**Hand-over after the customer visit: synchronous servo motor with holding brake**

The customer builds handling and packaging machines and needs a compact servo motor for axes that must not drop when power fails. We would make 20,000 a year.

**Performance.** It runs from an inverter on 400 V three-phase mains. It must give 6 Nm at standstill, 1.5 kW at 3000 rpm and 18 Nm peak, without a fan, in halls up to 40 °C. A belt or pinion pulls with 900 N at the middle of the shaft end, and the bearings must last 15,000 h at rated speed. With power off, the shaft must hold 10 Nm. The drive must know the absolute position over many turns as soon as it is switched on.

**Mounting.** Shaft height is 63 mm, with a flange that takes its spigot and bolt circle from IEC FF130: 110 j6 x 3.5, and four 9 mm holes on a 130 circle. M8 cap screws up to 30 long, on 15 mm washers, go in from the motor side. The shaft end is 24 k6 x 50, with an 8 x 7 x 40 key and an M8 centre thread.

**Room.** At most 290 mm behind the flange face and 135 above the axis. Motors stand side by side at 140 pitch when their cables leave forwards and rearwards. Mass is at most 9 kg. Protection is IP64.

**Cables.** Power and 24 V for the brake come through one six-pole M23 x 1 connector. Signals come through a sealed push-pull RJ45 plug that carries 100 Mbit/s Ethernet and 24 V. The power cable must leave forwards or to either side, the signal cable rearwards or to either side, in any combination, chosen on site.

**Our side.** We make drive components in series, and this volume carries dedicated tools. We have no hand winders. Final assembly is bench work, so any setting must be done by measuring, not by trial. Bearings, brakes and encoders we buy.

**Design reasoning**

**What the numbers ask for**

1.5 kW at 3000 rpm is 1500 / 314 = 4.8 Nm, so standstill at 6 Nm is the hot case and 18 Nm the strong one. The belt load acts 25 mm before the flange. With bearings centred 22 and 139 behind it, the front one carries 900 x 164 / 117 = 1260 N and the rear one 360 N.

**A cross, because of the flange screws**

The M8 screws sit 65 mm from the axis and need a channel 16 wide. A round body that clears them can be only 114 across. With a 4.9 mm wall its stator would be 104, and nothing would be left outside it for frame screws. A full square would cover the screws.

I take a cross, 125 over its arms, with a cove at each corner. The coves leave 4.9 mm round a 110 mm stator, and the arms carry the frame screws outside the seals. Behind the flange each cove is deepened for 28 mm: an M8 x 30 is 38 long with its head, and 10.5 of that can start in the flange.

The first joint has a 111 mm register, the others 115. At 115 the register's radius would be 57.5, while the screw channel starts at 57, so the two would meet.

**Five sections, split where hands must reach**

From the front come the front shield, stator housing, rear shield, brake housing and encoder cover. Rear bearing and brake could share one casting, but then the brake gap would close out of sight. With a joint between them, a fitter gauges pole face and armature from the two open faces and picks one shim for a 0.3 mm gap.

Each joint has a spigot, a dowel and an O-ring. Four M6 x 130 screws tie both shields together through the hollow arms of the stator housing.

**Twelve tooth coils and eight poles**

A distributed winding has long crossing end turns, which often need dressing by hand. Coils wound directly on twelve teeth suit a machine, and end within 12 mm of the stack.

The stack is 50 long with a bore of 70. The rotor is 68.6 over its glass band, so the gap is 0.7. At 18 Nm the gap carries 18 / 0.0343 = 525 N on 10,800 mm², or 49 kPa.

Each phase has 4 x 57 = 228 turns. With an estimated 0.83 mWb a pole, a winding factor of 0.866 and 0.966 for the magnets' stagger, that gives about 81 V per 1000 rpm, or 243 V at 3000 rpm, well below the mains voltage. That is 1.34 Nm/A cold; magnets 80 K warmer lose some 9%, which leaves 1.22, so standstill takes 4.9 A, and the peak 14.8 A or, with saturation, about 16. The inverter, put at 4.5 and 15 A, must be larger, or the coils need more turns.

Twelve slots and eight poles cog every 15°. The magnets therefore stand in two rows, 7.5° apart.

**Holding the stator without a screw**

The stack is up to 0.18 mm larger than its bore and goes in with the housing at 190 °C. At 100 °C the aluminium has grown away by 110 x 80 x 0.000011 = 0.10. At the large end of the bore's tolerance 0.045 remains. That gives about 2.5 MPa on 17,300 mm². With friction of 0.15 at a radius of 55 it holds some 350 Nm against 18. I estimate 135 MPa of hoop stress when cold, to be confirmed.

**The rear bearing is the fixed one**

Fixing the front bearing is the usual choice. But from there to the brake's pole face is 139 mm, and 80 K of warming would move the gap by 139 x 80 x 0.000011 = 0.12 mm, over a third of it. From the rear bearing it is 23 mm and 0.02.

So a screwed retainer clamps the outer ring of the rear 6204, and the hub nut clamps its inner ring. The front 6206 floats under a 150 N wave spring. With a catalogue rating of 19.5 kN, its life is (19.5 / 1.26)³ million turns, about 20,000 h.

The C45 shaft is 20 mm deep at the front keyway. At the keyway's end, 900 N x 20 mm bends it with about 23 MPa. With 11 MPa of shear from 18 Nm, and both tripled for the notch, that makes about 90, against some 250 that C45 bears in reversed bending: it holds.

**Brake and encoder**

The brake is a bought permanent-magnet unit of 13 Nm. A spring-applied one usually drives its disc through a toothed hub with play. Here a flat spring carries the armature, so the axis stands without backlash.

The bought optical encoder is drawn into a 1:10 taper by an M5 screw. A 0.4 mm spring-steel support keeps its body from turning, while two sets of leaves at right angles yield to run-out.

**Both cables leave from the top**

At 140 pitch there are only 14 mm between neighbouring flanges, so no outlet can sit on a side. The power connector swivels on the rear shield, from forwards to both sides. The electronics that read the encoder stand in a module on the brake housing, which turns 90° each way from rearwards. Its case closes on the board, whose thickness of 1.6 ± 0.08 sets the squeeze of the case's O-ring.

**Leads past a turning armature**

Three phase leads run from a plug on the winding board, a quarter turn round the bearing hub, and up into the connector. That spare length lets them be plugged while the joint is open. Earth has its own screw in the rear shield. Brake and temperature-sensor leads pass the armature in a plastic tube. The signal cable goes through the brake housing's wall and up the module's stem, where its free length takes the twist.

**How the pieces are made**

- Both shields, brake housing, cover and the module's three shells are die cast in A380. The four frame castings have 0.8 to 1° of draft along the arms, hollow arms for even walls, and 0.5 mm of stock on turned faces.
- The stator housing is nearly the same section all along, so it is extruded in 6063-T6, sawn, turned and milled.
- Laminations are stamped from 0.5 mm electrical steel in progressive dies and bonded.
- The shaft is turned from bar, and its journals are ground.
- Coil formers and dust cap are moulded. Slot liners and wedges are die cut from PET film. Balance rings, retainer and torque support are stamped.

**Assembly and service**

The wound stator drops into the hot housing, and the wired rear shield closes it. The rotor then enters from the front, guided at both ends so that its magnets can't snatch at the stack. Next come tie screws, shim, brake hub, brake housing and encoder. Taking off the cover exposes encoder, brake and sensor plugs; with those pulled and the encoder out, the brake housing comes away.

**Check against the brief**

- 6 Nm at standstill without a fan, at 40 °C: to be tested, and hot it asks more than the inverter's 4.5 A. Copper loss in the hot winding is 3 x 4.9² x 2.0 = 144 W at about 11 A/mm², and the PBT coil formers limit the winding to about 130 °C.
- 1.5 kW at 3000 rpm: voltage suffices; heating to be tested. 18 Nm peak: the stator's fit holds it, but hot it asks more than the inverter's 15 A; saturation to be tested.
- 900 N for 15,000 h: met by calculation, about 20,000 h; grease life to be tested.
- Holding 10 Nm: the bought brake is rated at 13 Nm, but its magnets weaken with heat, so its maker must confirm 10 Nm at 100 °C. Absolute position at switch-on: the encoder has it; that the drive reads it is to be tested, with the protocol below.
- Shaft height 63, flange 110 j6 x 3.5 with four 9 mm holes on 130, shaft end 24 k6 x 50 with 8 x 7 x 40 key and M8 thread, M8 access and six-pole M23 x 1 power connector: met.
- Length: met, 261 of 290 over the dust cap. Height: met, 120 of 135. Pitch of 140: met, 126 wide.
- Mass: met, about 8 of 9 kg.
- Cable directions: met in every combination asked for. Swung further round to the rear, the connector would foul a module that is turned to its side; its stops allow that, so one must be moved.
- Signal plug: to be tested. The collar's sizes need a trial with the customer's hood, and the protocol must be agreed with the drive's maker.
- IP64: to be tested. Joints have O-rings, but only the front bearing's own lips seal the shaft; if they leak, the front hub needs a lip seal.
- Setting by measurement, no hand winding: met.

One of the thinnest places in the frame is in the front shield, where 1.5 mm stands between register and screw channel, and 1.0 at the chamfer. Both faces are machined, so each shield needs a leak test for pores.

design.py (build123d, millimetres) builds the pieces and their assembly, and ends with product, the parts list, where each made piece names the folder of its shop programs. Its other words: bodies: what moves as one, the first standing still; joins: how the copies of a body hold; joints: a tree, each at 0 in the pose drawn; after: joints that move first; holds_by: the pair that keeps a setting, or hand, or load; flexible: thin and springy; stops: copies that meet at the end of a range; cables: drawn only; order: each copy with the way it comes from, and how far; show: about six seconds of the product at work; stands: false if it is held, hung or bolted down; mounted: what a wall, door or bench holds; in_place: wound, tied or threaded where it sits; yearly: how many are made in a year; spec: the ratings, loads, sizes and flows of such a product; drives: what moves each axis; tools: tool points with their payload; tolerances: datums, sizes and fits that matter, by piece. Part 1 of 3:

FILE: design.py
"""Synchronous servo motor, shaft height 63, 6 Nm, 3000 rpm, with holding brake, absolute encoder and sensor module.

Pieces on the motor's axis are built along their own Z, with X to the far side and Y up.
Connector and module are built upright, from the middle of their feet.
"""

import functools
import math

from build123d import *


# ---- Frame: stations behind the flange face, and the cross that all five sections share
AXIS_HEIGHT = 63
HOUSING_X, REAR_X, BRAKE_X, COVER_X, END_X = 36, 111, 152, 198, 238
HOUSING_L, REAR_L, BRAKE_L, COVER_L = REAR_X - HOUSING_X, BRAKE_X - REAR_X, COVER_X - BRAKE_X, END_X - COVER_X
BODY, ARM, COVE_R, EDGE_R = 125, 80, 8, 3
SEAM = 0.5  # chamfer on each side of a joint
DRAFT, CORE_DRAFT, ROOM_DRAFT, NOTCH_DRAFT = 0.8, 2, 1.5, 1.5
STOCK = 0.5  # on machined faces of the castings

# ---- Flange, IEC 60072 FF130
FLANGE, FLANGE_T, FLANGE_CORNER_D, FLANGE_CHAMFER = 126, 10.5, 156, 1
PILOT_D, PILOT_L = 110, 3.5  # j6
BOLT_CIRCLE, BOLT_HOLE, BOLT_MOUTH = 130, 9, 12
BOLT_SEAT = 16.5  # the back of the flange is cored round it
HEAD_ROOM_D, HEAD_ROOM_L = 16, 28  # each cove is deepened for an ISO 4762 M8 up to 30 long, on an ISO 7092 washer
RECESS_D, RECESS_FLOOR_D, RECESS_DEPTH = 100, 96, 14
HUB_D, HUB_FRONT, HUB_REAR = 69, 2, 31
RELIEF_FROM, RELIEF_SPAN, RELIEF_DEPTH = 6.5, (-46, -2), 0.7  # step in the flange's near edge
FRONT_FLOOR, FRONT_GROOVE_FLOOR, FRONT_RIB_TOP = 17.5, 5, 28

# ---- Spigot joints between the sections, each with an O-ring; the first is smaller, and passes inside the flange bolts' heads
REGISTER_D, FRONT_REGISTER_D, REGISTER_DEPTH = 115, 111, 5.5  # H7
SPIGOT_PLAY, SPIGOT_L, SPIGOT_BORE = 0.04, 5, 109
ORING_BORE, FRONT_ORING_BORE, CORD = 112, 108, 1.5
GLAND_FROM, GLAND_W, GLAND_DEPTH = 1.2, 2, 1.15
ROOM_STEP, RIB = 1.2, 2.5  # a section's cored room is that much smaller than its register
SPIGOT_D = REGISTER_D - SPIGOT_PLAY
LEAD_IN = 0.5
DOWEL_D, DOWEL_L, DOWEL_SLIP, DOWEL_AT = 3, 10, 3.3, (59, 13.5)
FRONT_DOWEL_AT, END_DOWEL_AT = (58.5, -5), (DOWEL_AT[0], -DOWEL_AT[1])  # in the first and the last joint


def windmill(x, y):
    """Four places, a quarter turn apart."""
    return [(x, y), (-y, x), (-x, -y), (y, -x)]


# ---- Screws in the arms of the cross
SCREW_OUT, SCREW_ASIDE, BRAKE_ASIDE = 56.5, 29, 33.5
TIE_SPOTS, BRAKE_SPOTS = windmill(-SCREW_OUT, SCREW_ASIDE), windmill(-SCREW_OUT, -BRAKE_ASIDE)
COVER_SIDE_SPOTS, COVER_DEEP_SPOTS = [(-SCREW_OUT, 32), (SCREW_OUT, -32)], [(31, 55), (-31, -55)]
COVER_SPOTS = COVER_SIDE_SPOTS + COVER_DEEP_SPOTS
TIE_SEAT, BRAKE_SEAT, COVER_SEAT = 29.5, 29, 7  # behind each section's front face
TIE_NOTCH, BRAKE_NOTCH, NOTCH_FLOOR = 18.5, 22, 58.4
TIE_BOSS, COVER_BOSS, TIE_THREAD, M5_THREAD = 22, 19, 13.5, 13
SEAT_FLOOR, THREAD_CORE = 4.5, 14.5  # metal under a screw head, and depth of the pin that cores an M5 thread

# ---- The two lobes of each arm are hollow; places are those of the lobe above the middle of the arm that points to +X
LOBE_WALL, LOBE_INNER, LOBE_FROM, LOBE_DRAFT, LOBE_FLOOR = 2.3, 59.5, 17, 1.2, 3
LOBE_CORNER = (53, 34.6)  # beside the flange bolts the hollow's corner is cut off, from this x to this y
FRONT_LOBE_INNER, FRONT_LOBE_FROM = 57.5, 12
# Pins that core a lobe on both sides of its thread: place and diameter
FRONT_PINS = [((50.3, 33.4), 4.4), ((57.6, 21.2), 4.6), ((58, 15.2), 4.4)]
REAR_PINS = [((49.5, 35.7), 3.8), ((57.2, 26), 4)]
BRAKE_PINS = [((49.8, 35.4), 4.2), ((57.4, 23.5), 4.6)]
COVER_PINS = [((56.2, 33.7), 7), ((57.4, 24.5), 5)]  # in the back of the cover's flange
TIE_LOBES, BRAKE_LOBES = ([(turn, hand) for turn in (0, 90, 180, 270)] for hand in (-1, 1))
PITCH = {3: 0.5, 4: 0.7, 5: 0.8, 6: 1, 8: 1.25, 17: 1}
CLEAR = {3: 3.4, 4: 4.5, 5: 5.5, 6: 6.6}
DRILL_POINT = 140

# ---- Bearings: bore, outside, width
FRONT_BEARING, FRONT_BEARING_X, FRONT_BALL = (30, 62, 16), 14, 9.5  # 6206
REAR_BEARING, REAR_BEARING_X = (20, 47, 14), 132  # 6204
FRONT_CLIP_X, FRONT_CLIP_T, FRONT_CLIP_GROOVE = 11.5, 2, (65, 2.15)  # DIN 472, 62 x 2; x of its loaded face
RETAINER_D, RETAINER_T, RETAINER_CIRCLE, RETAINER_PINCH = 70, 2, 59, 0.15  # clamps the rear outer ring, which stands that far out of its hub
NUT_THREAD, NUT_D, NUT_L = 17, 28, 8.7  # GUK M17 x 1; clamps brake hub, shim and rear inner ring against the shaft's shoulder
REAR_BEARING_END = REAR_BEARING_X + REAR_BEARING[2]
WAVE_OUT, WAVE_IN, WAVE_T, WAVE_PRESS = 61.5, 52.5, 0.6, 0.2
SEAT_ORING, SEAT_ORING_X = 61.5, FRONT_BEARING_X + FRONT_BEARING[2] / 2  # seals the floating ring and keeps it from creeping

# ---- Rear shield
REAR_WALL = (35.5, 38.5)
REAR_HUB_D, REAR_HUB_HOLE, REAR_RIB_TOP = 56, 41, 23
RETAINER_BOSS_D, RETAINER_THREAD = 8.6, 9
EARTH_AT, EARTH_TOP, EARTH_THREAD = (-33, 28), 22, 8.5
PAD_H, FOOT_THREAD = 61.5, 5.8  # milled seats on top, above the axis

# ---- Brake housing and brake
BRAKE_WALL, BRAKE_WALL_HOLE = (40, 43), 30
BRAKE_D, BRAKE_BORE, BRAKE_BODY_L, BRAKE_PILOT = 82, 32, 22, 2
BRAKE_BACK_X = BRAKE_X + BRAKE_WALL[0] - 1
BRAKE_POLE_X = BRAKE_BACK_X - BRAKE_BODY_L
BRAKE_BOLT_CIRCLE = 72
WAY_R, WAY_D, SIGNAL_ANGLE, OUTLET_ANGLE, TUBE_ANGLE = 47, 11, 72, 90, 110  # holes in the wall for signal cable, brake socket and lead tube
TUBE, TUBE_L, TUBE_COLLAR = (8, 10), 50, (14, 1.5)  # takes the leads of brake and sensor past the armature
TUBE_HOLE = 9.8  # drilled in the rear shield; the tube is pressed in to its collar
ARMATURE_D, ARMATURE_T, BRAKE_GAP = 80, 5, 0.3
BRAKE_HUB_D, BRAKE_HUB_L, BRAKE_DISC_D, BRAKE_DISC_T, RIVET_CIRCLE = 28, 22, 66, 4, 52
SHIM_D, SHIM_T = 25, 0.5  # DIN 988; pole face and armature are gauged from the two faces of the open joint, and the shim is picked to give the gap
BRAKE_HUB_X = REAR_BEARING_END + SHIM_T

# ---- Encoder and its cover
COVER_FLANGE, COVER_SIDE, COVER_BULGE, COVER_WALL = 11, 52, 2, 2.5
COVER_SEAT_FROM, COVER_SEAT_R, COVER_WELL = 26, 59.8, 9.2
COVER_ROOM_D, COVER_ROOM_SIDE, COVER_LOBE_FLOOR = 110.6, 48.3, 8.5
ENCODER_D, ENCODER_L, ENCODER_SHAFT, ENCODER_SCREW_SEAT = 58, 34, 12, 27.6
SUPPORT_T, SUPPORT_OUT, SUPPORT_IN, SUPPORT_HOLE = 0.4, 36, 20, 16
LEAF_W, SUPPORT_TAB, SUPPORT_SLOT, SUPPORT_BAR = 1.6, 3.2, 5, 8  # leaves, half a screw's tab, from a leaf's middle to the plate, the plate's bars
ENCODER_X = COVER_X + SUPPORT_T
TAPER_D, TAPER_L, TAPER = 9.25, 11, 0.1  # 1:10 encoder seat

# ---- Stator: 12 slots, 4 coils of 57 turns of 0.75 wire a phase
SLOTS, SHEET, SHEETS = 12, 0.5, 100
STACK_L, STACK_X = SHEET * SHEETS, 48.5
STATOR_D, STATOR_BORE, HOUSING_BORE = 110, 70, 105
STATOR_SHRINK = 0.18  # in H7, joined at 190 C; a housing at 100 C takes 0.1 away, and the rest holds over 300 Nm
NOTCH_R, NOTCH_W = 53.5, 3.7  # lines the sheets up in the stacking jig, and clocks the stack in the gripper
TOOTH, SLOT_TOP, SLOT_BOTTOM, SLOT_MOUTH, SLOT_R = 10.5, 37, 49, 2.5, 1
PEG_CIRCLE, PEG_HOLE, PEG_D = 100, 2.6, 2.3
FORMER_D, FORMER_T, FORMER_H, FORMER_WALL, FORMER_BORE = 104, 2, 12, 1.8, 71.2
OVERHANG, SADDLE_W, FORMER_TAB_H = 4, 1.5, 9  # liners and saddles keep the wire that far from the stack's faces; IEC 60664-1 asks 3 at 400 V
LINER_T, LINER_PLAY, LINER_MOUTH, LINER_LIP_R, WEDGE_T, WEDGE_W = 0.25, 0.03, 3, 0.3, 0.5, 7.8
WEDGE_AT = SLOT_TOP + LINER_PLAY + LINER_T
LINER_L = STACK_L + 2 * OVERHANG
COIL_FROM, COIL_TO, COIL_GAP, WIRE = 37.8, 47.1, 1.6, 0.75
COIL_LEAD_AT = (45, 3)
BOARD_T, WINDING_BOARD_BORE, HEADER_R, HEADER_PITCH = 1.6, 52, 31, 7.62
WINDING_BOARD_X = STACK_X + STACK_L + FORMER_H
PHASE_TEETH, SENSOR_SLOT = (11, 0, 1), 3  # the phases begin on these teeth; the sensor lies between two coils at the star point
SENSOR_D, SENSOR_L, SENSOR_R, SENSOR_TIP = 3.2, 12, 45, 5.6  # a 1.6 glass body in two sleeves of 0.4; its tip lies that far behind the stack
SLOT_ANGLE = 360 / SLOTS

# ---- Rotor: 8 poles in two staggered rows
POLES, CORE_D, MAGNET_T, MAGNET_ARC, STAGGER = 8, 62, 3, 39, 7.5
NUB_W, NUB_H, CORE_HOLE, CORE_HOLE_CIRCLE, CORE_PRESS = 3, 1, 7, 48, 0.05
CORE_KEYWAY, CORE_TAB = (5, 1.8), (4.9, 1.5)  # width and depth; a tab in each sheet clocks it on the shaft
BAND_T, RING_D, RING_T, GLUE = 0.3, 66, 3, 0.05

# ---- Shaft: DIN 748 end 24 k6 x 50 with DIN 332 M8 centre, DIN 6885 keys (width, height, length, keyway depth)
SHAFT_END_D, SHAFT_END_L, SHAFT_CHAMFER = 24, 50, 1
CENTRE_MOUTH, CENTRE_THREAD = 12, 19
KEY, KEY_X = (8, 7, 40, 4), -25
HUB_KEY, HUB_KEY_X = (6, 6, 14, 3.5), 157
K6 = 0.01  # bearing seats and shaft end, over nominal
COLLAR_D, CORE_SEAT_D, NECK_D, HUB_SEAT_D, TAIL_D, TAIL_X, SHAFT_TAIL_X = 37, 34, 26, 17.98, 15, 179, 196
UNDERCUT_D, UNDERCUT_X, UNDERCUT_W = 15.4, 166, 2  # where the nut's thread runs out
CORE_SEAT, HUB_SEAT_X = (STACK_X - RING_T, STACK_X + STACK_L + RING_T), REAR_BEARING_END - 0.3
CORE_KNURL = (CORE_SEAT[0] + 0.5, CORE_SEAT[1])  # the seat is knurled under the core and under both balance rings
ENCODER_THREAD = 22.5

# ---- Power connector, swivelling, size 1
PLUG_X, PLUG_Y = 133, -9
PLUG_FOOT, PLUG_FOOT_T, PLUG_WAY = 34, 7, 14
PLUG_RING_D, PLUG_RING_TOP, PLUG_NECK_D = 31, 15, 26
PLUG_AXIS, PLUG_BODY_D, PLUG_BACK, PLUG_FRONT, PLUG_MOUTH = 39, 34, 11, 31, 53
PLUG_BARREL_D, PLUG_COLLAR_D, PLUG_COLLAR_END = 28.5, 30.5, 38
PLUG_THREAD_D, PLUG_THREAD_END, PLUG_NOSE_D, PLUG_INSERT_D, PLUG_SCREWS = 23, 47.5, 21.3, 19.5, 22.6
PIN_D, PIN_CIRCLE = 2, 12
INSERT_BACK, PIN_TAIL = 22, 25  # the crimp ends lie inside the insert
SWIVEL = (-195, 75)

# ---- Sensor module; x from the middle of its foot
MODULE_X, MODULE_Y = 181, 15
FOOT, FOOT_T, FOOT_SCREWS, FOOT_COLLAR_D, FOOT_COLLAR_TOP = 26, 5.5, 19, 19, 9.5
STEM_D, STEM_L, STEM_BORE, STEM_PLAY, STEM_GLAND, SET_SCREW_Z = 16, 10, 9.6, 0.06, 6, 2.5
SLEEVE = (9, 10)  # keeps the cable off the stem's bore and the stop teeth, and lets the encoder's plug pass
TRACK_D, TRACK_W = 14.4, 2.4  # groove for the set screw's point
MODULE_SWIVEL, STOP_H, STOP_R, STOP_CLEAR = (-90, 90), 5, 5.3, 0.6  # a tooth on the stem meets one over the base's bore
CASE_FRONT, CASE_STEP, CASE_REAR, CASE_W, NOSE_W, CASE_H, CASE_WALL = -22, -4.5, 65, 31, 29, 42.5, 2.3
SHOULDER_H, SHOULDER_END, PANEL = 37, 24, (-3, 50, 16, 0.4)
BASE_T, BASE_FLOOR, BASE_END, HEEL_H, LIP_H = 6, 2.5, 73, 9, 2.5
CASE_GAP, CASE_GLAND, CASE_GLAND_W = 0.2, 0.4, 1.9  # the O-ring's middle lies that far outside the case's room
POST_X, BOARD_SCREW_X, POST_D, POST_H, POST_THREAD = (-13.5, 35.5), 8, 6.4, 25, 9.5
SCREW_ORING, SCREW_CORD, SCREW_GLAND_D, SCREW_GLAND_L = 2.8, 1, 4.6, 3.4  # seals the plain shank under each sunk head
PCB_FROM, PCB_TO, PCB_W, PCB_SHIFT = -7, 58.8, 22, -11.7  # it is fitted that far forward
PCB_BAND = 0.08  # plus or minus on its thickness: the case shuts on the board, which so sets the squeeze of the case's O-ring
JACK, JACK_L, JACK_FLANGE, JACK_FLANGE_T, JACK_PLAY = (16, 13.5), 21.5, (20, 17.5), 1.5, 0.3  # its mouth is flush with the collar's end
JACK_MOUTH, JACK_LATCH, JACK_DEPTH = (11.9, 6.9), ((6.3, 1.6), (4.1, 3.2)), 14  # RJ45, IEC 60603-7, latch up
GASKET_T, GASKET_PRESSED, SEAT_DRAFT = 2, 1.4, 0.5  # foam, between the socket's flange and a nearly upright seat in the case
COLLAR, COLLAR_L, COLLAR_R = (21, 23), 8, 3  # takes the hood of a sealed push-pull RJ45 plug, of the kind of IEC 61076-3-106
LATCH_GROOVE, HOOD_GLAND, HOOD_CORD = (1, 1.8, 0.7), (4.2, 1.4, 0.75), 1  # start, width and depth of the grooves for the hood's catches and its O-ring
CAP_L, CAP_WALL = 15, 1
CASE_Z = BASE_T + CASE_GAP
BOSS_Z = POST_H + BOARD_T - CASE_Z
COLLAR_Z = BOSS_Z + JACK[1] / 2

# ---- Rating plate, on the far side
PLATE = (60, 36, 0.2)

UP = (Align.CENTER, Align.CENTER, Align.MIN)
DOWN = (Align.CENTER, Align.CENTER, Align.MAX)


def tan(degrees):
    return math.tan(math.radians(degrees))


def polar(radius, degrees):
    return radius * math.cos(math.radians(degrees)), radius * math.sin(math.radians(degrees))


def turned(point, degrees):
    """A point of the plane, turned about the origin."""
    c, s = polar(1, degrees)
    return (point[0] * c - point[1] * s, point[0] * s + point[1] * c, *point[2:])


def grid(pitch):
    return windmill(pitch / 2, pitch / 2)


# =============================================================== sketches and cutters that pieces share
def outline(corners, plane=Plane.XY):
    """A face through corners (x, y) or (x, y, radius)."""
    points = [c[:2] for c in corners]
    if sum(a[0] * b[1] - a[1] * b[0] for a, b in zip(points, points[1:] + points[:1])) < 0:
        points.reverse()
    with BuildSketch(plane) as sketch:
        Polygon(*points, align=None)
        for corner in corners:
            if len(corner) > 2 and corner[2]:
                fillet(sketch.vertices().sort_by_distance((*corner[:2], 0))[0], corner[2])
    return sketch.sketch


def section(corners):
    """Half a round part's section, from corners (diameter, z) or (diameter, z, radius)."""
    return outline([(c[0] / 2, *c[1:]) for c in corners], Plane.XZ)


def cross_corners(inset=0.0):
    half, arm = BODY / 2 - inset, ARM / 2 - inset
    quarter = [(half, arm, EDGE_R - inset), (arm, arm, COVE_R + inset), (arm, half, EDGE_R - inset)]
    return [turned(corner, 90 * k) for k in range(4) for corner in quarter]


def cross(z, inset=0.0):
    return outline(cross_corners(inset), Plane.XY.offset(z))


def rounded(width, height, radius, plane, at=(0, 0)):
    with BuildSketch(plane) as sketch:
        with Locations(at):
            RectangleRounded(width, height, radius)
    return sketch.sketch


def drill_depth(size, thread):
    """Full-diameter depth of the tap drill under a thread of that depth."""
    return thread + 2 * PITCH[size]


def point_length(diameter):
    return diameter / 2 / tan(DRILL_POINT / 2)


@functools.cache
def drilled(diameter, depth):
    """A blind hole that goes down from z = 0."""
    with BuildPart() as hole:
        revolve(section([(0, 1), (diameter, 1), (diameter, -depth), (0, -depth - point_length(diameter))]), Axis.Z)
    return hole.part


@functools.cache
def tapped(size, thread):
    """A blind tapped hole that goes down from z = 0."""
    with BuildPart() as hole:
        add(drilled(round(size - PITCH[size], 1), drill_depth(size, thread)))
        Cylinder(size / 2, thread, align=DOWN)
        Cylinder(size / 2, 1, align=UP)
    return hole.part


@functools.cache
def pin(diameter, length, draft=CORE_DRAFT, corner=0.8):
    """A tapered pin or boss with a rounded end, that goes down from its root at z = 0."""
    tip = diameter - 2 * length * tan(draft)
    with BuildPart() as part:
        revolve(section([(0, 0), (diameter, 0), (tip, -length, min(corner, tip / 4)), (0, -length)]), Axis.Z)
    return part.part


def facing(z, spots, way):
    """Places on the face at z, whose outside looks along Z (way 1) or against it (way -1)."""
    return [Location((x, y, z), (0 if way > 0 else 180, 0, 0)) for x, y in spots]


def on_top(z, x, spots=((0, 0),)):
    """Places on a section's top seat, round the point x across and z along."""
    return [Location((x + across, PAD_H, z + along), (-90, 0, 0)) for along, across in spots]


def register_path(face, way, size=REGISTER_D):
    """The turned face and recess of a section; the recess goes along Z (way 1) or against it."""
    return [(size + 2 * LEAD_IN, face), (size, face + way * 2 * LEAD_IN), (size, face + way * REGISTER_DEPTH), (size - ROOM_STEP - 1, face + way * REGISTER_DEPTH)]


def spigot_path(face, way, bore, size=REGISTER_D):
    """A turned spigot for a register of that size, from the bore of its end to its root."""
    end, outside = face + way * SPIGOT_L, size - SPIGOT_PLAY
    return [(bore, end), (outside - 2 * LEAD_IN, end), (outside, end - way * 2 * LEAD_IN), (outside, face)]


def register_cut(face, way, size=REGISTER_D):
    path = register_path(face, way, size)
    return section([(2 * BODY, face - way), (2 * BODY, face), *path, (path[-1][0], face - way)])


def spigot_cut(face, way, bore, size=REGISTER_D):
    path, beyond = spigot_path(face, way, bore, size), face + way * (SPIGOT_L + 1)
    near, far, outside, floor = face + way * GLAND_FROM, face + way * (GLAND_FROM + GLAND_W), size - SPIGOT_PLAY, size - 2 * GLAND_DEPTH
    gland = [(outside, far), (floor, far), (floor, near), (outside, near)]
    return section([(bore, beyond), *path[:-1], *gland, path[-1], (2 * BODY, face), (2 * BODY, beyond)])


def room_d(z, size=REGISTER_D):
    """The cored room of a section, z behind its open face."""
    return size - ROOM_STEP - 2 * (z - REGISTER_DEPTH) * tan(ROOM_DRAFT)


def skin_inset(z):
    return (z + STOCK) * tan(DRAFT)


def skin(length):
    """The drafted outside of a cast section, with its stock and its rear seam chamfer."""
    inset = skin_inset(length - SEAM)
    return [cross(-STOCK), cross(length - SEAM, inset), cross(length + STOCK, inset + SEAM + STOCK)]


@functools.cache
def seam_cut():
    """The chamfer that is milled round a section's front face."""
    with BuildPart() as part:
        Box(2 * BODY, 2 * BODY, 4 * SEAM)
        loft([cross(-2 * SEAM, 3 * SEAM), cross(2 * SEAM, -SEAM)], ruled=True, mode=Mode.SUBTRACT)
    return part.part


def cast_spigot(length, wall_back):
    """The rear face of a section as cast: the ring that is added for its spigot, and the dish that is taken away inside it."""
    top, root = length + SPIGOT_L + STOCK, length + STOCK
    ring = section([(SPIGOT_BORE - 1, root - 1), (SPIGOT_D + 0.9, root - 1), (SPIGOT_D + 0.5, top), (SPIGOT_BORE - 1, top)])
    dish = section([(0, wall_back), (SPIGOT_BORE - 0.5, wall_back, 1), (SPIGOT_BORE, top), (0, top)])
    return ring, dish


@functools.cache
def notch(seat, length, edge, hand):
    """The pocket round one screw head, in the arm that points to -X; hand 1 above the middle, -1 below."""
    reach = math.hypot(SCREW_OUT, SCREW_ASIDE)

    def pocket(z):
        ease = (z - seat) * tan(NOTCH_DRAFT)
        floor = lambda y: -((NOTCH_FLOOR - ease) * reach - y * SCREW_ASIDE) / SCREW_OUT
        low, high = edge - ease, ARM / 2 + 4
        return outline([(-BODY, hand * low), (floor(low), hand * low, 2), (floor(high), hand * high), (-BODY, hand * high)], Plane.XY.offset(z))

    with BuildPart() as part:
        loft([pocket(seat), pocket(length + 1)], ruled=True)
    return part.part


def in_lobe(lobe, spot):
    turn, hand = lobe
    return turned((spot[0], hand * spot[1]), turn)


def lobe_corners(lobe, ease=0.0, start=LOBE_FROM, inner=LOBE_INNER, wall=LOBE_WALL, by_bolt=False):
    """The hollow of one lobe, ease inside its mouth; it keeps off the spigot by two chords."""
    out, side, start, inner = BODY / 2 - wall - ease, ARM / 2 - wall - ease, start + ease, inner + ease
    on_ring = lambda y: (math.sqrt((inner + 0.2) ** 2 - y**2), y)
    end = LOBE_CORNER[1] - ease if by_bolt else side
    corners = [(out, start, 1.4 - ease), (out, side, 2 - ease), *([(LOBE_CORNER[0], side, 2 - ease)] if by_bolt else []),
               (*on_ring(end), 1.6 - ease), (*on_ring((start + end) / 2), 0), (*on_ring(start), 1.4 - ease)]
    return [(*in_lobe(lobe, corner), corner[2]) for corner in corners]


@functools.cache
def lobe_pocket(lobe, mouth, floor, **sizes):
    with BuildPart() as part:
        loft([outline(lobe_corners(lobe, abs(z - mouth) * tan(LOBE_DRAFT), **sizes), Plane.XY.offset(z)) for z in (mouth, floor)], ruled=True)
    return part.part


def lobe_pins(lobes, mouth, floor, pins):
    return [place * pin(diameter, abs(mouth - floor), 1) for spot, diameter in pins for place in facing(mouth, [in_lobe(lobe, spot) for lobe in lobes], mouth - floor)]


def screw_floor(size, spots, seat):
    """The cored holes through the floors under screw heads."""
    return [place * Solid.make_cone(CLEAR[size] / 2 + 0.15, CLEAR[size] / 2, SEAT_FLOOR) for place in facing(seat, spots, -1)]


@functools.cache
def rib(inner, outer, root, tip, thickness=RIB):
    """A drafted rib along X, between two radii, from its root to its tip in Z."""
    wide = thickness / 2 + abs(tip - root) * tan(CORE_DRAFT)
    with BuildPart() as part:
        extrude(outline([(-wide, root), (wide, root), (thickness / 2, tip, 1), (-thickness / 2, tip, 1)], Plane.YZ.offset(inner)), outer - inner, dir=(1, 0, 0))
    return part.part


@functools.cache
def screw_ridge(x, start, end):
    """A ridge under the roof, which keeps a row of foot screws blind."""
    ease, half, bottom = (end - start) * tan(1), 2.5, PAD_H - FOOT_THREAD - 2.6
    ridge = lambda z, grow: outline([(x - half - grow, 58), (x - half - grow, bottom - grow, 2.2), (x + half + grow, bottom - grow, 2.2), (x + half + grow, 58)], Plane.XY.offset(z))
    with BuildPart() as part:
        loft([ridge(start, 0), ridge(end, ease)], ruled=True)
    return part.part


def top_cores(z, x, way, spots):
    """What a slide cores in a top seat: the way for the leads, and small blind holes."""
    hole = Solid.make_cone(way / 2, way / 2 + 0.4, 12, Plane.XY.offset(-11))
    return [on_top(z, x)[0] * hole] + [place * Pos(0, 0, 1) * pin(2.4, FOOT_THREAD + 1, 1.5) for place in on_top(z, x, spots)]


# =============================================================== front shield
PILOT_PATH = [(RECESS_D - 2, -PILOT_L), (PILOT_D - 2 * LEAD_IN, -PILOT_L), (PILOT_D, LEAD_IN - PILOT_L), (PILOT_D, 0), (FLANGE_CORNER_D + 2, 0)]
FRONT_BORE = FRONT_BEARING[1] + 0.02  # G6: the outer ring floats
FRONT_BORE_PATH = [(HUB_D + 2, HUB_FRONT), (FRONT_BORE + 2 * LEAD_IN, HUB_FRONT), (FRONT_BORE, HUB_FRONT + LEAD_IN), (FRONT_BORE, HUB_REAR + 1)]
FRONT_CHAMFER_PATH = [(FRONT_BORE + 4 * LEAD_IN, HUB_REAR + LEAD_IN), (FRONT_BORE - 4 * LEAD_IN, HUB_REAR - 3 * LEAD_IN)]
BOLT_SPOTS = windmill(*polar(BOLT_CIRCLE / 2, 45))


def flange_outline(z, inset):
    with BuildSketch(Plane.XY.offset(z)) as sketch:
        Rectangle(FLANGE - 2 * inset, FLANGE - 2 * inset)
        Circle(FLANGE_CORNER_D / 2 - inset, mode=Mode.INTERSECT)
        fillet(sketch.vertices(), 2 * EDGE_R - inset)
    return sketch.sketch


@functools.cache
def flange_pocket():
    """A crescent in the back of the flange, round one bolt's seat."""
    near, middle = ARM / 2 + 0.4, BOLT_SPOTS[0][0]
    with BuildPart() as part:
        with BuildSketch(Plane.XY.offset(FLANGE_T)) as sketch:
            add(flange_outline(0, LOBE_WALL))
            Polygon((middle, near), (FLANGE, near), (near, FLANGE), (near, middle), align=None, mode=Mode.INTERSECT)
            with Locations(BOLT_SPOTS[0]):
                Circle(BOLT_SEAT / 2, mode=Mode.SUBTRACT)
            fillet([corner for corner in sketch.vertices() if min(corner.X, corner.Y) < near + 0.01], 1.2)
        extrude(amount=LOBE_FLOOR - FLANGE_T, taper=CORE_DRAFT)
    return part.part


@functools.cache
def front_shield_casting():
    front, back, waist = -PILOT_L - STOCK, HOUSING_X + STOCK, (HUB_FRONT + HUB_REAR) / 2
    edge, lean = (FLANGE_T - FLANGE_CHAMFER) * tan(NOTCH_DRAFT), (HOUSING_X - SEAM - FLANGE_T) * tan(1) / 2
    with BuildPart() as part:
        loft([flange_outline(-STOCK, edge + FLANGE_CHAMFER + STOCK), flange_outline(FLANGE_CHAMFER, edge), flange_outline(FLANGE_T, 0)], ruled=True)
        loft([cross(FLANGE_T, -lean), cross(HOUSING_X - SEAM, lean), cross(back, lean + SEAM + STOCK)], ruled=True)
        revolve(section([(0, front), (PILOT_D + 0.7, front), (PILOT_D + 1.1, 0), (0, 0)]), Axis.Z)
        # recess round the hub
        revolve(section([(0, front), (RECESS_D, front), (RECESS_FLOOR_D, RECESS_DEPTH, 2), (HUB_D + 2, RECESS_DEPTH, 2), (HUB_D, HUB_FRONT - STOCK), (0, HUB_FRONT - STOCK)]), Axis.Z, mode=Mode.SUBTRACT)
        # room for the end windings, cored on under the flange
        revolve(section([(0, back), (room_d(-STOCK, FRONT_REGISTER_D), back), (room_d(HOUSING_X - FRONT_GROOVE_FLOOR, FRONT_REGISTER_D), FRONT_GROOVE_FLOOR, 1), (RECESS_D + 2.4, FRONT_GROOVE_FLOOR, 1),
                         (RECESS_D + 0.6, FRONT_FLOOR, 2), (HUB_D + 3, FRONT_FLOOR, 2), (HUB_D + 1.5, HUB_REAR, 1), (0, HUB_REAR)]), Axis.Z, mode=Mode.SUBTRACT)
        with PolarLocations(0, 8, 22.5):
            add(rib(HUB_D / 2, FRONT_REGISTER_D / 2, FRONT_FLOOR - 2, FRONT_RIB_TOP))
            add(rib(RECESS_D / 2, FRONT_REGISTER_D / 2, FRONT_GROOVE_FLOOR - 1, FRONT_RIB_TOP))
        with Locations(*facing(FLANGE_T, BOLT_SPOTS, 1)):
            Cone(HEAD_ROOM_D / 2 - 0.7, HEAD_ROOM_D / 2 - 0.25, back - FLANGE_T, align=UP, mode=Mode.SUBTRACT)
        revolve(section([(0, 0), (FRONT_BORE - 0.5, 0), (FRONT_BORE - 1.6, waist), (FRONT_BORE - 0.5, HUB_REAR + 1), (0, HUB_REAR + 1)]), Axis.Z, mode=Mode.SUBTRACT)
        # hollow lobes
        add([lobe_pocket(lobe, back, LOBE_FLOOR, start=FRONT_LOBE_FROM, inner=FRONT_LOBE_INNER, by_bolt=True) for lobe in BRAKE_LOBES], mode=Mode.SUBTRACT)
        add([lobe_pocket(lobe, back, TIE_BOSS, start=FRONT_LOBE_FROM, inner=FRONT_LOBE_INNER, by_bolt=True) for lobe in TIE_LOBES], mode=Mode.SUBTRACT)
        add(lobe_pins(TIE_LOBES, back, LOBE_FLOOR + 1, FRONT_PINS), mode=Mode.SUBTRACT)
        with PolarLocations(0, 4):
            add(flange_pocket(), mode=Mode.SUBTRACT)
        with Locations(*facing(TIE_BOSS, TIE_SPOTS, 1)):
            add(pin(4.7, TIE_BOSS - LOBE_FLOOR, 1), mode=Mode.SUBTRACT)
        with Locations(*facing(-STOCK, BOLT_SPOTS, -1)):
            Cone(BOLT_HOLE / 2 - 0.9, BOLT_HOLE / 2 - 0.3, FLANGE_T + STOCK, align=DOWN, mode=Mode.SUBTRACT)
    return part.part


def make_front_shield():
    groove_d, groove_w = FRONT_CLIP_GROOVE
    with BuildPart() as part:
        add(front_shield_casting())
        revolve(section([(PILOT_PATH[0][0], -PILOT_L - 1), *PILOT_PATH, (PILOT_PATH[-1][0], -PILOT_L - 1)]), Axis.Z, mode=Mode.SUBTRACT)
        revolve(section([(0, 0), (FRONT_BORE_PATH[0][0], 0), *FRONT_BORE_PATH, (0, HUB_REAR + 1)]), Axis.Z, mode=Mode.SUBTRACT)
        revolve(section([(0, FRONT_CHAMFER_PATH[0][1]), *FRONT_CHAMFER_PATH, (0, FRONT_CHAMFER_PATH[1][1])]), Axis.Z, mode=Mode.SUBTRACT)
        with Locations((0, 0, FRONT_CLIP_X)):
            Cylinder(groove_d / 2, groove_w, align=DOWN, mode=Mode.SUBTRACT)
        with Locations((0, 0, SEAT_ORING_X)):
            Cylinder(FRONT_BEARING[1] / 2 + GLAND_DEPTH, GLAND_W, mode=Mode.SUBTRACT)
        revolve(register_cut(HOUSING_X, -1, FRONT_REGISTER_D), Axis.Z, mode=Mode.SUBTRACT)
        with Locations(*facing(FLANGE_T, BOLT_SPOTS, 1)):
            Cylinder(HEAD_ROOM_D / 2, HEAD_ROOM_L, align=UP, mode=Mode.SUBTRACT)
        with Locations(*facing(0, BOLT_SPOTS, -1)):
            CounterSinkHole(BOLT_HOLE / 2, BOLT_MOUTH / 2, FLANGE_T + 1, 90)
        with Locations(*facing(TIE_BOSS, TIE_SPOTS, 1)):
            add(tapped(6, TIE_THREAD), mode=Mode.SUBTRACT)
        with Locations(*facing(HOUSING_X, [FRONT_DOWEL_AT], 1)):
            add(drilled(DOWEL_SLIP, DOWEL_L / 2 + 1), mode=Mode.SUBTRACT)
        # where the gate is milled off
        with BuildSketch(Plane((RELIEF_DEPTH - FLANGE / 2, 0, (RELIEF_FROM + FLANGE_T) / 2), x_dir=(0, 1, 0), z_dir=(-1, 0, 0))):
            with Locations((sum(RELIEF_SPAN) / 2 - 5, 0)):
                SlotOverall(RELIEF_SPAN[1] - RELIEF_SPAN[0] + 10, FLANGE_T - RELIEF_FROM)
        extrude(amount=2, mode=Mode.SUBTRACT)
    return part.part


# =============================================================== stator housing
STATOR_SEAT, HEAD_ROOM_END = STACK_X - HOUSING_X, FLANGE_T + HEAD_ROOM_L - HOUSING_X
STATOR_SEAT_PATH = [(STATOR_D + 2 * LEAD_IN, HOUSING_L + SPIGOT_L), (STATOR_D, HOUSING_L + SPIGOT_L - 2 * LEAD_IN), (STATOR_D, STATOR_SEAT), (HOUSING_BORE, STATOR_SEAT), (HOUSING_BORE, -SPIGOT_L - 1)]


def make_stator_housing():
    with BuildPart() as part:
        loft([cross(0, SEAM), cross(SEAM), cross(HOUSING_L - SEAM), cross(HOUSING_L, SEAM)], ruled=True)
        with Locations((0, 0, -SPIGOT_L)):
            Cylinder(REGISTER_D / 2 + 1, HOUSING_L + 2 * SPIGOT_L, align=UP)
        revolve(spigot_cut(0, -1, HOUSING_BORE - 1, FRONT_REGISTER_D), Axis.Z, mode=Mode.SUBTRACT)
        revolve(spigot_cut(HOUSING_L, 1, HOUSING_BORE - 1), Axis.Z, mode=Mode.SUBTRACT)
        revolve(section([(0, STATOR_SEAT_PATH[0][1]), *STATOR_SEAT_PATH, (0, STATOR_SEAT_PATH[-1][1])]), Axis.Z, mode=Mode.SUBTRACT)
        for lobe in TIE_LOBES + BRAKE_LOBES:
            extrude(outline(lobe_corners(lobe, by_bolt=True)), HOUSING_L, dir=(0, 0, 1), mode=Mode.SUBTRACT)
        with Locations(*facing(0, [FRONT_DOWEL_AT], -1), *facing(HOUSING_L, [DOWEL_AT], 1)):
            add(drilled(DOWEL_D, DOWEL_L / 2 + 1), mode=Mode.SUBTRACT)
        # the room for the bolt heads runs out in each cove
        with Locations(*facing(HEAD_ROOM_END, BOLT_SPOTS, 1)):
            Cylinder(HEAD_ROOM_D / 2, HEAD_ROOM_END, align=DOWN, mode=Mode.SUBTRACT)
            Sphere(HEAD_ROOM_D / 2, arc_size1=0, align=UP, mode=Mode.SUBTRACT)
    return part.part


# =============================================================== rear shield
REAR_SEAT = (REAR_BEARING_X - REAR_X, REAR_BEARING_END - REAR_X)
REAR_HUB_FRONT = REAR_SEAT[0] + RETAINER_PINCH
REAR_BORE_PATH = [(RETAINER_D + 1, REAR_HUB_FRONT), (REAR_BEARING[1] + 2 * LEAD_IN, REAR_HUB_FRONT), (REAR_BEARING[1], REAR_HUB_FRONT + LEAD_IN), (REAR_BEARING[1], REAR_SEAT[1]), (REAR_HUB_HOLE - 1, REAR_SEAT[1])]
RETAINER_SPOTS, TUBE_AT = windmill(*polar(RETAINER_CIRCLE / 2, 45)), polar(WAY_R, TUBE_ANGLE)
PLUG_SEAT = (PLUG_FOOT + 2, 4)  # width and corner radius of the milled seat
PLUG_LOBE = (90, 1)


def rear_shield_pockets():
    """The lobe under the connector stays full where two of its screws go in."""
    start = lambda lobe: PLUG_SCREWS / 2 - PLUG_Y + 3 if lobe == PLUG_LOBE else LOBE_FROM
    return [lobe_pocket(lobe, -STOCK, TIE_SEAT - SEAT_FLOOR) for lobe in TIE_LOBES] + [lobe_pocket(lobe, -STOCK, REAR_L - THREAD_CORE - LOBE_FLOOR, start=start(lobe)) for lobe in BRAKE_LOBES]


@functools.cache
def rear_shield_casting():
    (front, back), hub = REAR_WALL, REAR_HUB_FRONT - STOCK
    ring, dish = cast_spigot(REAR_L, back)
    with BuildPart() as part:
        loft(skin(REAR_L), ruled=True)
        revolve(ring, Axis.Z)
        revolve(dish, Axis.Z, mode=Mode.SUBTRACT)
        with PolarLocations(0, 4):
            add(notch(TIE_SEAT, REAR_L, TIE_NOTCH, 1), mode=Mode.SUBTRACT)
        # room round the bearing hub
        revolve(section([(0, -STOCK), (room_d(-STOCK), -STOCK), (room_d(front), front, 1), (REAR_HUB_D + 1.5, front, 2), (REAR_HUB_D, hub, 0.4), (REAR_BEARING[1] - 0.7, hub),
                         (REAR_BEARING[1] - 1.7, REAR_SEAT[1] - STOCK, 0.8), (REAR_HUB_HOLE + 0.6, REAR_SEAT[1] - STOCK), (REAR_HUB_HOLE, back), (0, back)]), Axis.Z, mode=Mode.SUBTRACT)
        with Locations(*[Rot(0, 0, angle) for angle in (0, 45, 180, 225, 270, 315)]):
            add(rib(REAR_HUB_D / 2 - 1, REGISTER_D / 2, front + 1, REAR_RIB_TOP))
        with Locations(*facing(front + 1, RETAINER_SPOTS, 1)):
            add(pin(RETAINER_BOSS_D + 0.8, front + 1 - hub, 1.5))
        with Locations(*facing(hub, RETAINER_SPOTS, -1)):
            add(pin(3.1, RETAINER_THREAD + 1.5, 1.5), mode=Mode.SUBTRACT)
        add(screw_ridge(PLUG_Y + PLUG_SCREWS / 2, REGISTER_DEPTH + 1, front + 1))
        with Locations(*facing(front + 1, [EARTH_AT], 1)):
            add(pin(9.4, front + 1 - EARTH_TOP + STOCK, 1.5))
        with Locations(*facing(EARTH_TOP - STOCK, [EARTH_AT], -1)):
            add(pin(3.1, EARTH_THREAD + 1.5, 1.5), mode=Mode.SUBTRACT)
        add(rear_shield_pockets() + screw_floor(6, TIE_SPOTS, TIE_SEAT) + top_cores(PLUG_X - REAR_X, PLUG_Y, PLUG_WAY, grid(PLUG_SCREWS)), mode=Mode.SUBTRACT)
        add(lobe_pins(BRAKE_LOBES, REAR_L + STOCK, REAR_L - THREAD_CORE, REAR_PINS), mode=Mode.SUBTRACT)
        with Locations(*facing(REAR_L + STOCK, BRAKE_SPOTS, 1)):
            add(pin(3.9, THREAD_CORE + STOCK, 1), mode=Mode.SUBTRACT)
    return part.part


def make_rear_shield():
    seat, corner = PLUG_SEAT
    with BuildPart() as part:
        add(rear_shield_casting())
        revolve(register_cut(0, 1), Axis.Z, mode=Mode.SUBTRACT)
        add(seam_cut(), mode=Mode.SUBTRACT)
        revolve(spigot_cut(REAR_L, 1, SPIGOT_BORE - 2), Axis.Z, mode=Mode.SUBTRACT)
        revolve(section([(0, REAR_HUB_FRONT - 1), (REAR_BORE_PATH[0][0], REAR_HUB_FRONT - 1), *REAR_BORE_PATH, (0, REAR_SEAT[1])]), Axis.Z, mode=Mode.SUBTRACT)
        with Locations(*facing(REAR_HUB_FRONT, RETAINER_SPOTS, -1)):
            add(tapped(4, RETAINER_THREAD), mode=Mode.SUBTRACT)
        with Locations(*facing(REAR_WALL[0], [TUBE_AT], -1)):
            Hole(TUBE_HOLE / 2, REAR_WALL[1] - REAR_WALL[0] + 0.5)
        with Locations(*facing(0, [DOWEL_AT], -1)):
            add(drilled(DOWEL_SLIP, DOWEL_L / 2 + 1), mode=Mode.SUBTRACT)
        with Locations(*facing(EARTH_TOP, [EARTH_AT], -1)):
            Cylinder(6, 1, align=UP, mode=Mode.SUBTRACT)
            add(tapped(4, EARTH_THREAD), mode=Mode.SUBTRACT)
        with Locations(*facing(REAR_L, BRAKE_SPOTS, 1)):
            add(tapped(5, M5_THREAD), mode=Mode.SUBTRACT)
        with Locations(*facing(REAR_L, [DOWEL_AT], 1)):
            add(drilled(DOWEL_D, DOWEL_L / 2 + 1), mode=Mode.SUBTRACT)
        # seat of the power connector, open to the rear
        extrude(rounded(seat, seat + 2 * corner, corner, Plane(on_top(PLUG_X - REAR_X + corner, PLUG_Y)[0])), 2, mode=Mode.SUBTRACT)
        with Locations(*on_top(PLUG_X - REAR_X, PLUG_Y, grid(PLUG_SCREWS))):
            add(tapped(3, FOOT_THREAD), mode=Mode.SUBTRACT)
    return part.part


def make_bearing_retainer():
    with BuildPart() as part:
        with BuildSketch():
            Circle(RETAINER_D / 2)
            Circle(REAR_HUB_HOLE / 2, mode=Mode.SUBTRACT)
            with Locations(*RETAINER_SPOTS):
                Circle(CLEAR[4] / 2, mode=Mode.SUBTRACT)
        extrude(amount=RETAINER_T)
    return part.part


# =============================================================== brake housing
BRAKE_FACE = BRAKE_BACK_X - BRAKE_X
BRAKE_SEAT_PATH = [(BRAKE_D + 0.04 + 4 * LEAD_IN, BRAKE_FACE - BRAKE_PILOT - LEAD_IN), (BRAKE_D + 0.04, BRAKE_FACE - BRAKE_PILOT + LEAD_IN), (BRAKE_D + 0.04, BRAKE_FACE), (BRAKE_WALL_HOLE - 2, BRAKE_FACE)]
BRAKE_BOLT_SPOTS = windmill(*polar(BRAKE_BOLT_CIRCLE / 2, 45))
SUPPORT_SPOTS, ENCODER_SPOTS = [(SUPPORT_OUT, 0), (-SUPPORT_OUT, 0)], [(0, SUPPORT_IN), (0, -SUPPORT_IN)]
FOOT_SEAT = (FOOT + 2, 4)  # width and corner radius of the milled seat
FOOT_WAY, MODULE_LOBE, MODULE_PIN_END = 12, (90, -1), MODULE_X - BRAKE_X - FOOT_SCREWS / 2 - 4


def brake_housing_pockets():
    """Each lobe is cored from the joint that hides it; the one under the module stays full where two of its screws go in."""
    start = lambda lobe: MODULE_Y + FOOT_SCREWS / 2 + 3 if lobe == MODULE_LOBE else LOBE_FROM
    return ([lobe_pocket(lobe, -STOCK, BRAKE_SEAT - SEAT_FLOOR) for lobe in BRAKE_LOBES]
            + [lobe_pocket(lobe, BRAKE_L + STOCK, COVER_BOSS, start=start(lobe), wall=LOBE_WALL + 0.2) for lobe in TIE_LOBES])


@functools.cache
def brake_housing_casting():
    (front, back), pilot = BRAKE_WALL, BRAKE_FACE - BRAKE_PILOT
    ring, dish = cast_spigot(BRAKE_L, back)
    with BuildPart() as part:
        loft(skin(BRAKE_L), ruled=True)
        revolve(ring, Axis.Z)
        revolve(dish, Axis.Z, mode=Mode.SUBTRACT)
        with PolarLocations(0, 4):
            add(notch(BRAKE_SEAT, BRAKE_L, BRAKE_NOTCH, -1), mode=Mode.SUBTRACT)
        # room for the brake
        revolve(section([(0, -STOCK), (room_d(-STOCK), -STOCK), (room_d(front), front, 1), (BRAKE_D + 6.4, front, 1), (BRAKE_D + 6, pilot), (BRAKE_D - 0.6, pilot), (BRAKE_D - 1.2, BRAKE_FACE - STOCK, 0.8),
                         (BRAKE_WALL_HOLE + 0.6, BRAKE_FACE - STOCK), (BRAKE_WALL_HOLE, back), (0, back)]), Axis.Z, mode=Mode.SUBTRACT)
        add(screw_ridge(MODULE_Y - FOOT_SCREWS / 2, 15, front + 1))
        with Locations(*facing(back - 1, SUPPORT_SPOTS, -1)):
            add(pin(8, BRAKE_L + STOCK - back + 1))
        # three ways through the wall, where the pilot ring has a gap
        gap = [(0, 0), *[polar(WAY_R + 2, angle) for angle in (SIGNAL_ANGLE - 9, OUTLET_ANGLE, TUBE_ANGLE + 9)]]
        extrude(outline(gap, Plane.XY.offset(BRAKE_FACE - STOCK)), BRAKE_PILOT, dir=(0, 0, -1), mode=Mode.SUBTRACT)
        with Locations(*facing(pilot - 1, [polar(WAY_R, angle) for angle in (SIGNAL_ANGLE, OUTLET_ANGLE, TUBE_ANGLE)], -1)):
            Cone(WAY_D / 2, WAY_D / 2 + 0.4, back - pilot + 1, align=DOWN, mode=Mode.SUBTRACT)
        add(brake_housing_pockets() + screw_floor(5, BRAKE_SPOTS, BRAKE_SEAT) + top_cores(MODULE_X - BRAKE_X, MODULE_Y, FOOT_WAY, grid(FOOT_SCREWS)), mode=Mode.SUBTRACT)
        add(lobe_pins(TIE_LOBES, BRAKE_L + STOCK, LOBE_FLOOR, BRAKE_PINS[:1]), mode=Mode.SUBTRACT)
        add(lobe_pins([lobe for lobe in TIE_LOBES if lobe != MODULE_LOBE], BRAKE_L + STOCK, LOBE_FLOOR, BRAKE_PINS[1:]), mode=Mode.SUBTRACT)
        add(lobe_pins([MODULE_LOBE], -STOCK, MODULE_PIN_END, BRAKE_PINS[1:]), mode=Mode.SUBTRACT)
        with Locations(*facing(COVER_BOSS, COVER_SPOTS, 1)):
            add(pin(3.9, THREAD_CORE, 1), mode=Mode.SUBTRACT)
    return part.part


def make_brake_housing():
    seat, corner = FOOT_SEAT
    with BuildPart() as part:
        add(brake_housing_casting())
        revolve(register_cut(0, 1), Axis.Z, mode=Mode.SUBTRACT)
        add(seam_cut(), mode=Mode.SUBTRACT)
        revolve(spigot_cut(BRAKE_L, 1, SPIGOT_BORE - 2), Axis.Z, mode=Mode.SUBTRACT)
        revolve(section([(0, BRAKE_SEAT_PATH[0][1]), *BRAKE_SEAT_PATH, (0, BRAKE_FACE)]), Axis.Z, mode=Mode.SUBTRACT)
        with Locations(*facing(0, [DOWEL_AT], -1)):
            add(drilled(DOWEL_SLIP, DOWEL_L / 2 + 1), mode=Mode.SUBTRACT)
        with Locations(*facing(COVER_BOSS, COVER_SPOTS, 1)):
            add(tapped(5, M5_THREAD), mode=Mode.SUBTRACT)
        with Locations(*facing(BRAKE_L, [END_DOWEL_AT], 1)):
            add(drilled(DOWEL_D, DOWEL_L / 2 + 1), mode=Mode.SUBTRACT)
        with Locations(*facing(BRAKE_WALL[1], BRAKE_BOLT_SPOTS, 1)):
            Cylinder(CLEAR[4] / 2, BRAKE_WALL[1] - BRAKE_FACE, align=DOWN, mode=Mode.SUBTRACT)
        with Locations(*facing(BRAKE_L, SUPPORT_SPOTS, 1)):
            Cylinder(6, 1, align=UP, mode=Mode.SUBTRACT)
            Cylinder(3 / 2, BRAKE_L - BRAKE_FACE, align=DOWN, mode=Mode.SUBTRACT)
        # seat of the sensor module
        extrude(rounded(seat, seat, corner, Plane(on_top(MODULE_X - BRAKE_X, MODULE_Y)[0])), 2, mode=Mode.SUBTRACT)
        with Locations(*on_top(MODULE_X - BRAKE_X, MODULE_Y, grid(FOOT_SCREWS))):
            add(tapped(3, FOOT_THREAD), mode=Mode.SUBTRACT)
    return part.part


# =============================================================== encoder cover
def cover_outline(z, inset):
    """The cross with its side arms cut back to a shallow bulge."""
    radius = ((ARM / 2) ** 2 + COVER_BULGE**2) / (2 * COVER_BULGE)
    with BuildSketch(Plane.XY.offset(z)) as sketch:
        add(cross(0, inset))
        for side in (1, -1):
            with Locations((side * (COVER_SIDE - radius), 0)):
                Circle(radius - inset, mode=Mode.INTERSECT)
    return sketch.sketch

def cover_room(z):
    ease = (z - REGISTER_DEPTH) * tan(CORE_DRAFT)
    with BuildSketch(Plane.XY.offset(z)) as sketch:
        Circle(COVER_ROOM_D / 2 - ease)
        Rectangle(2 * (COVER_ROOM_SIDE - ease), BODY, mode=Mode.INTERSECT)
        fillet(sketch.vertices(), 12 - ease)
    return sketch.sketch


def cover_seat(z, turn):
    """The flange is thinner under a screw at the side; the full wall stays round the room."""
    ease = (z - COVER_SEAT) * tan(4)
    with BuildSketch(Plane.XY.offset(z)) as sketch:
        add(outline([turned(corner, turn) for corner in [(-BODY, COVER_SEAT_FROM - ease), (-ARM / 2, COVER_SEAT_FROM - ease), (-ARM / 2, ARM / 2 + 4), (-BODY, ARM / 2 + 4)]]))
        Circle(COVER_SEAT_R - ease, mode=Mode.SUBTRACT)
    return sketch.sketch


@functools.cache
def encoder_cover_casting():
    step, edge = REGISTER_DEPTH + 1.5, 1.2
    with BuildPart() as part:
        loft([cross(-STOCK), cross(COVER_FLANGE, skin_inset(COVER_FLANGE))], ruled=True)
        for turn in (0, 180):
            loft([cover_seat(COVER_SEAT, turn), cover_seat(COVER_FLANGE + 1, turn)], ruled=True, mode=Mode.SUBTRACT)
        loft([cover_outline(z, skin_inset(z) + more) for z, more in ((COVER_SEAT, 0), (COVER_L - edge, 0), (COVER_L, edge))], ruled=True)
        # room for the encoder
        revolve(section([(0, -STOCK), (room_d(-STOCK), -STOCK), (room_d(step), step, 1), (0, step)]), Axis.Z, mode=Mode.SUBTRACT)
        loft([cover_room(step), cover_room(COVER_L - COVER_WALL)], ruled=True, mode=Mode.SUBTRACT)
        fillet(part.edges().filter_by_position(Axis.Z, COVER_L - COVER_WALL - 0.01, COVER_L - COVER_WALL + 0.01), 1.5)
        # wells from the rear: two hold screws, two only core the wall
        with Locations(*facing(COVER_L, COVER_DEEP_SPOTS + [(-x, y) for x, y in COVER_DEEP_SPOTS], 1)):
            add(pin(COVER_WELL + 2 * (COVER_L - COVER_SEAT) * tan(1.2), COVER_L - COVER_SEAT, 1.2, 0.3), mode=Mode.SUBTRACT)
        add([lobe_pocket((turn, hand), COVER_L, COVER_LOBE_FLOOR, start=14, inner=57.5, wall=3.4) for turn in (90, 270) for hand in (1, -1)], mode=Mode.SUBTRACT)
        add(lobe_pins([(0, 1), (180, 1)], COVER_FLANGE, LOBE_FLOOR, COVER_PINS), mode=Mode.SUBTRACT)
    return part.part


def make_encoder_cover():
    with BuildPart() as part:
        add(encoder_cover_casting())
        revolve(register_cut(0, 1), Axis.Z, mode=Mode.SUBTRACT)
        add(seam_cut(), mode=Mode.SUBTRACT)
        with Locations(*facing(0, COVER_SPOTS, -1)):
            Cylinder(CLEAR[5] / 2, COVER_SEAT, align=DOWN, mode=Mode.SUBTRACT)
        with Locations(*facing(0, [END_DOWEL_AT], -1)):
            add(drilled(DOWEL_SLIP, DOWEL_L / 2 + 1), mode=Mode.SUBTRACT)
    return part.part


# =============================================================== shaft and rotor
def shaft_front_path(extra=0.0):
    """From the shaft end to the collar; extra is grinding stock on the diameter."""
    end, seat, shoulder = SHAFT_END_D + K6 + extra, FRONT_BEARING[0] + K6 + extra, FRONT_BEARING_X + FRONT_BEARING[2]
    slip = FRONT_BEARING[0] - 0.2
    return [(SHAFT_END_D + K6 - 2 * SHAFT_CHAMFER, -SHAFT_END_L), (end, SHAFT_CHAMFER + extra / 2 - SHAFT_END_L), (end, 0), (slip - 2 * SHAFT_CHAMFER, 0), (slip, SHAFT_CHAMFER),
            (slip, FRONT_BEARING_X - 1), (seat, FRONT_BEARING_X), (seat, shoulder), (COLLAR_D - 2 * LEAD_IN, shoulder), (COLLAR_D, shoulder + LEAD_IN), (COLLAR_D, CORE_SEAT[0])]


def shaft_rear_path(extra=0.0):
    """From the encoder end to the collar."""
    hub, seat = HUB_SEAT_D + extra, REAR_BEARING[0] + K6 + extra
    steps = [(TAIL_D, SHAFT_TAIL_X, TAIL_X), (NUT_THREAD, TAIL_X, UNDERCUT_X), (hub, UNDERCUT_X, HUB_SEAT_X), (seat, HUB_SEAT_X, REAR_BEARING_X),
             (NECK_D, REAR_BEARING_X, CORE_SEAT[1] + 1), (CORE_SEAT_D, CORE_SEAT[1] + 1, CORE_SEAT[0])]
    path = [corner for d, start, end in steps for corner in ((d - 2 * LEAD_IN, start), (d, start - LEAD_IN), (d, end))]
    path.remove((hub - 2 * LEAD_IN, UNDERCUT_X))  # this chamfer starts on the thread's diameter
    return path + [(COLLAR_D, CORE_SEAT[0])]


TAPER_PATH = [(TAPER_D, SHAFT_TAIL_X), (TAPER_D - TAPER * TAPER_L, SHAFT_TAIL_X - TAPER_L)]
# Keyways: width, length, middle, and height of the floor over the axis; that of the core is open to the rear
KEYWAYS = [(key[0], key[2], x, diameter / 2 - key[3]) for key, x, diameter in ((KEY, KEY_X, SHAFT_END_D), (HUB_KEY, HUB_KEY_X, round(HUB_SEAT_D)))]
KEYWAYS.append((CORE_KEYWAY[0], STACK_L + 10, STACK_X + STACK_L / 2 + 2.3, CORE_SEAT_D / 2 - CORE_KEYWAY[1]))


def make_shaft():
    with BuildPart() as part:
        revolve(section([(0, -SHAFT_END_L), *shaft_front_path(), *shaft_rear_path()[-2::-1], (0, SHAFT_TAIL_X)]), Axis.Z)
        revolve(section([(UNDERCUT_D, UNDERCUT_X), (NECK_D, UNDERCUT_X), (NECK_D, UNDERCUT_X + UNDERCUT_W), (UNDERCUT_D, UNDERCUT_X + UNDERCUT_W)]), Axis.Z, mode=Mode.SUBTRACT)
        with Locations(*facing(-SHAFT_END_L, [(0, 0)], -1)):
            add(tapped(8, CENTRE_THREAD), mode=Mode.SUBTRACT)
            Cone(0, CENTRE_MOUTH / 2, CENTRE_MOUTH / 2 / tan(30), align=DOWN, mode=Mode.SUBTRACT)
        revolve(section([(0, SHAFT_TAIL_X), *TAPER_PATH, (0, TAPER_PATH[1][1])]), Axis.Z, mode=Mode.SUBTRACT)
        with Locations((0, 0, SHAFT_TAIL_X)):
            add(drilled(8, TAPER_L + 0.5), mode=Mode.SUBTRACT)
            add(tapped(5, ENCODER_THREAD), mode=Mode.SUBTRACT)
        for width, length, x, floor in KEYWAYS:
            with BuildSketch(Plane((0, floor, x), x_dir=(0, 0, 1), z_dir=(0, 1, 0))):
                SlotOverall(length, width)
            extrude(amount=COLLAR_D / 2, mode=Mode.SUBTRACT)
    return part.part


def rotor_corners():
    """The rotor lamination's rim as its punch is given: lands for the magnets, with a nub between each two."""
    radius, pole = CORE_D / 2, 360 / POLES
    half = pole / 2 - math.degrees(math.asin(NUB_W / 2 / radius))
    land = [polar(radius, -half), (radius**2 / polar(radius, half)[0], 0, radius - 0.1), polar(radius, half)]
    nub = [turned((radius + NUB_H, side * NUB_W / 2, 0.4), pole / 2) for side in (-1, 1)]
    return [turned(corner, k * pole) for k in range(POLES) for corner in land + nub]


TAB_ANGLE, TAB_R = 90 + STAGGER / 2, CORE_SEAT_D / 2 - CORE_TAB[1]


def make_rotor_lamination():
    """Its tab stands half the stagger off a pole's middle; the second pack is turned over."""
    with BuildPart() as part:
        with BuildSketch():
            Circle(CORE_D / 2)
            with PolarLocations(CORE_D / 2, POLES, 180 / POLES):
                RectangleRounded(2 * NUB_H, NUB_W, 0.4)
            Circle((CORE_SEAT_D - CORE_PRESS) / 2, mode=Mode.SUBTRACT)
            with PolarLocations(TAB_R + CORE_TAB[1], 1, TAB_ANGLE):
                RectangleRounded(2 * CORE_TAB[1], CORE_TAB[0], 0.3)
            with PolarLocations(CORE_HOLE_CIRCLE / 2, POLES):
                Circle(CORE_HOLE / 2, mode=Mode.SUBTRACT)
        extrude(amount=SHEET)
    return part.part


def make_balance_ring():
    with BuildPart() as part:
        with BuildSketch():
            Circle(RING_D / 2)
            Circle((CORE_SEAT_D - CORE_PRESS) / 2, mode=Mode.SUBTRACT)
        extrude(amount=RING_T)
    return part.part


def make_magnet():
    inner, outer = CORE_D + 2 * GLUE, CORE_D + 2 * MAGNET_T
    with BuildPart() as part:
        revolve(section([(inner, GLUE), (outer, GLUE), (outer, STACK_L / 2 - GLUE), (inner, STACK_L / 2 - GLUE)]), Axis.Z, MAGNET_ARC)
    return part.part


def make_rotor_band():
    with BuildPart() as part:
        Cylinder(CORE_D / 2 + MAGNET_T + BAND_T, STACK_L, align=UP)
        Hole(CORE_D / 2 + MAGNET_T)
    return part.part


def make_key(width, height, length, depth):
    with BuildPart() as part:
        with BuildSketch():
            SlotOverall(length, width)
        extrude(amount=height)
        chamfer(part.edges().filter_by(Axis.Z, reverse=True), 0.3)
    return part.part


# =============================================================== stator
def slot_half(radius):
    """Half a slot's width, that far from the axis along its middle."""
    return radius * tan(SLOT_ANGLE / 2) - TOOTH / 2 / polar(1, SLOT_ANGLE / 2)[0]
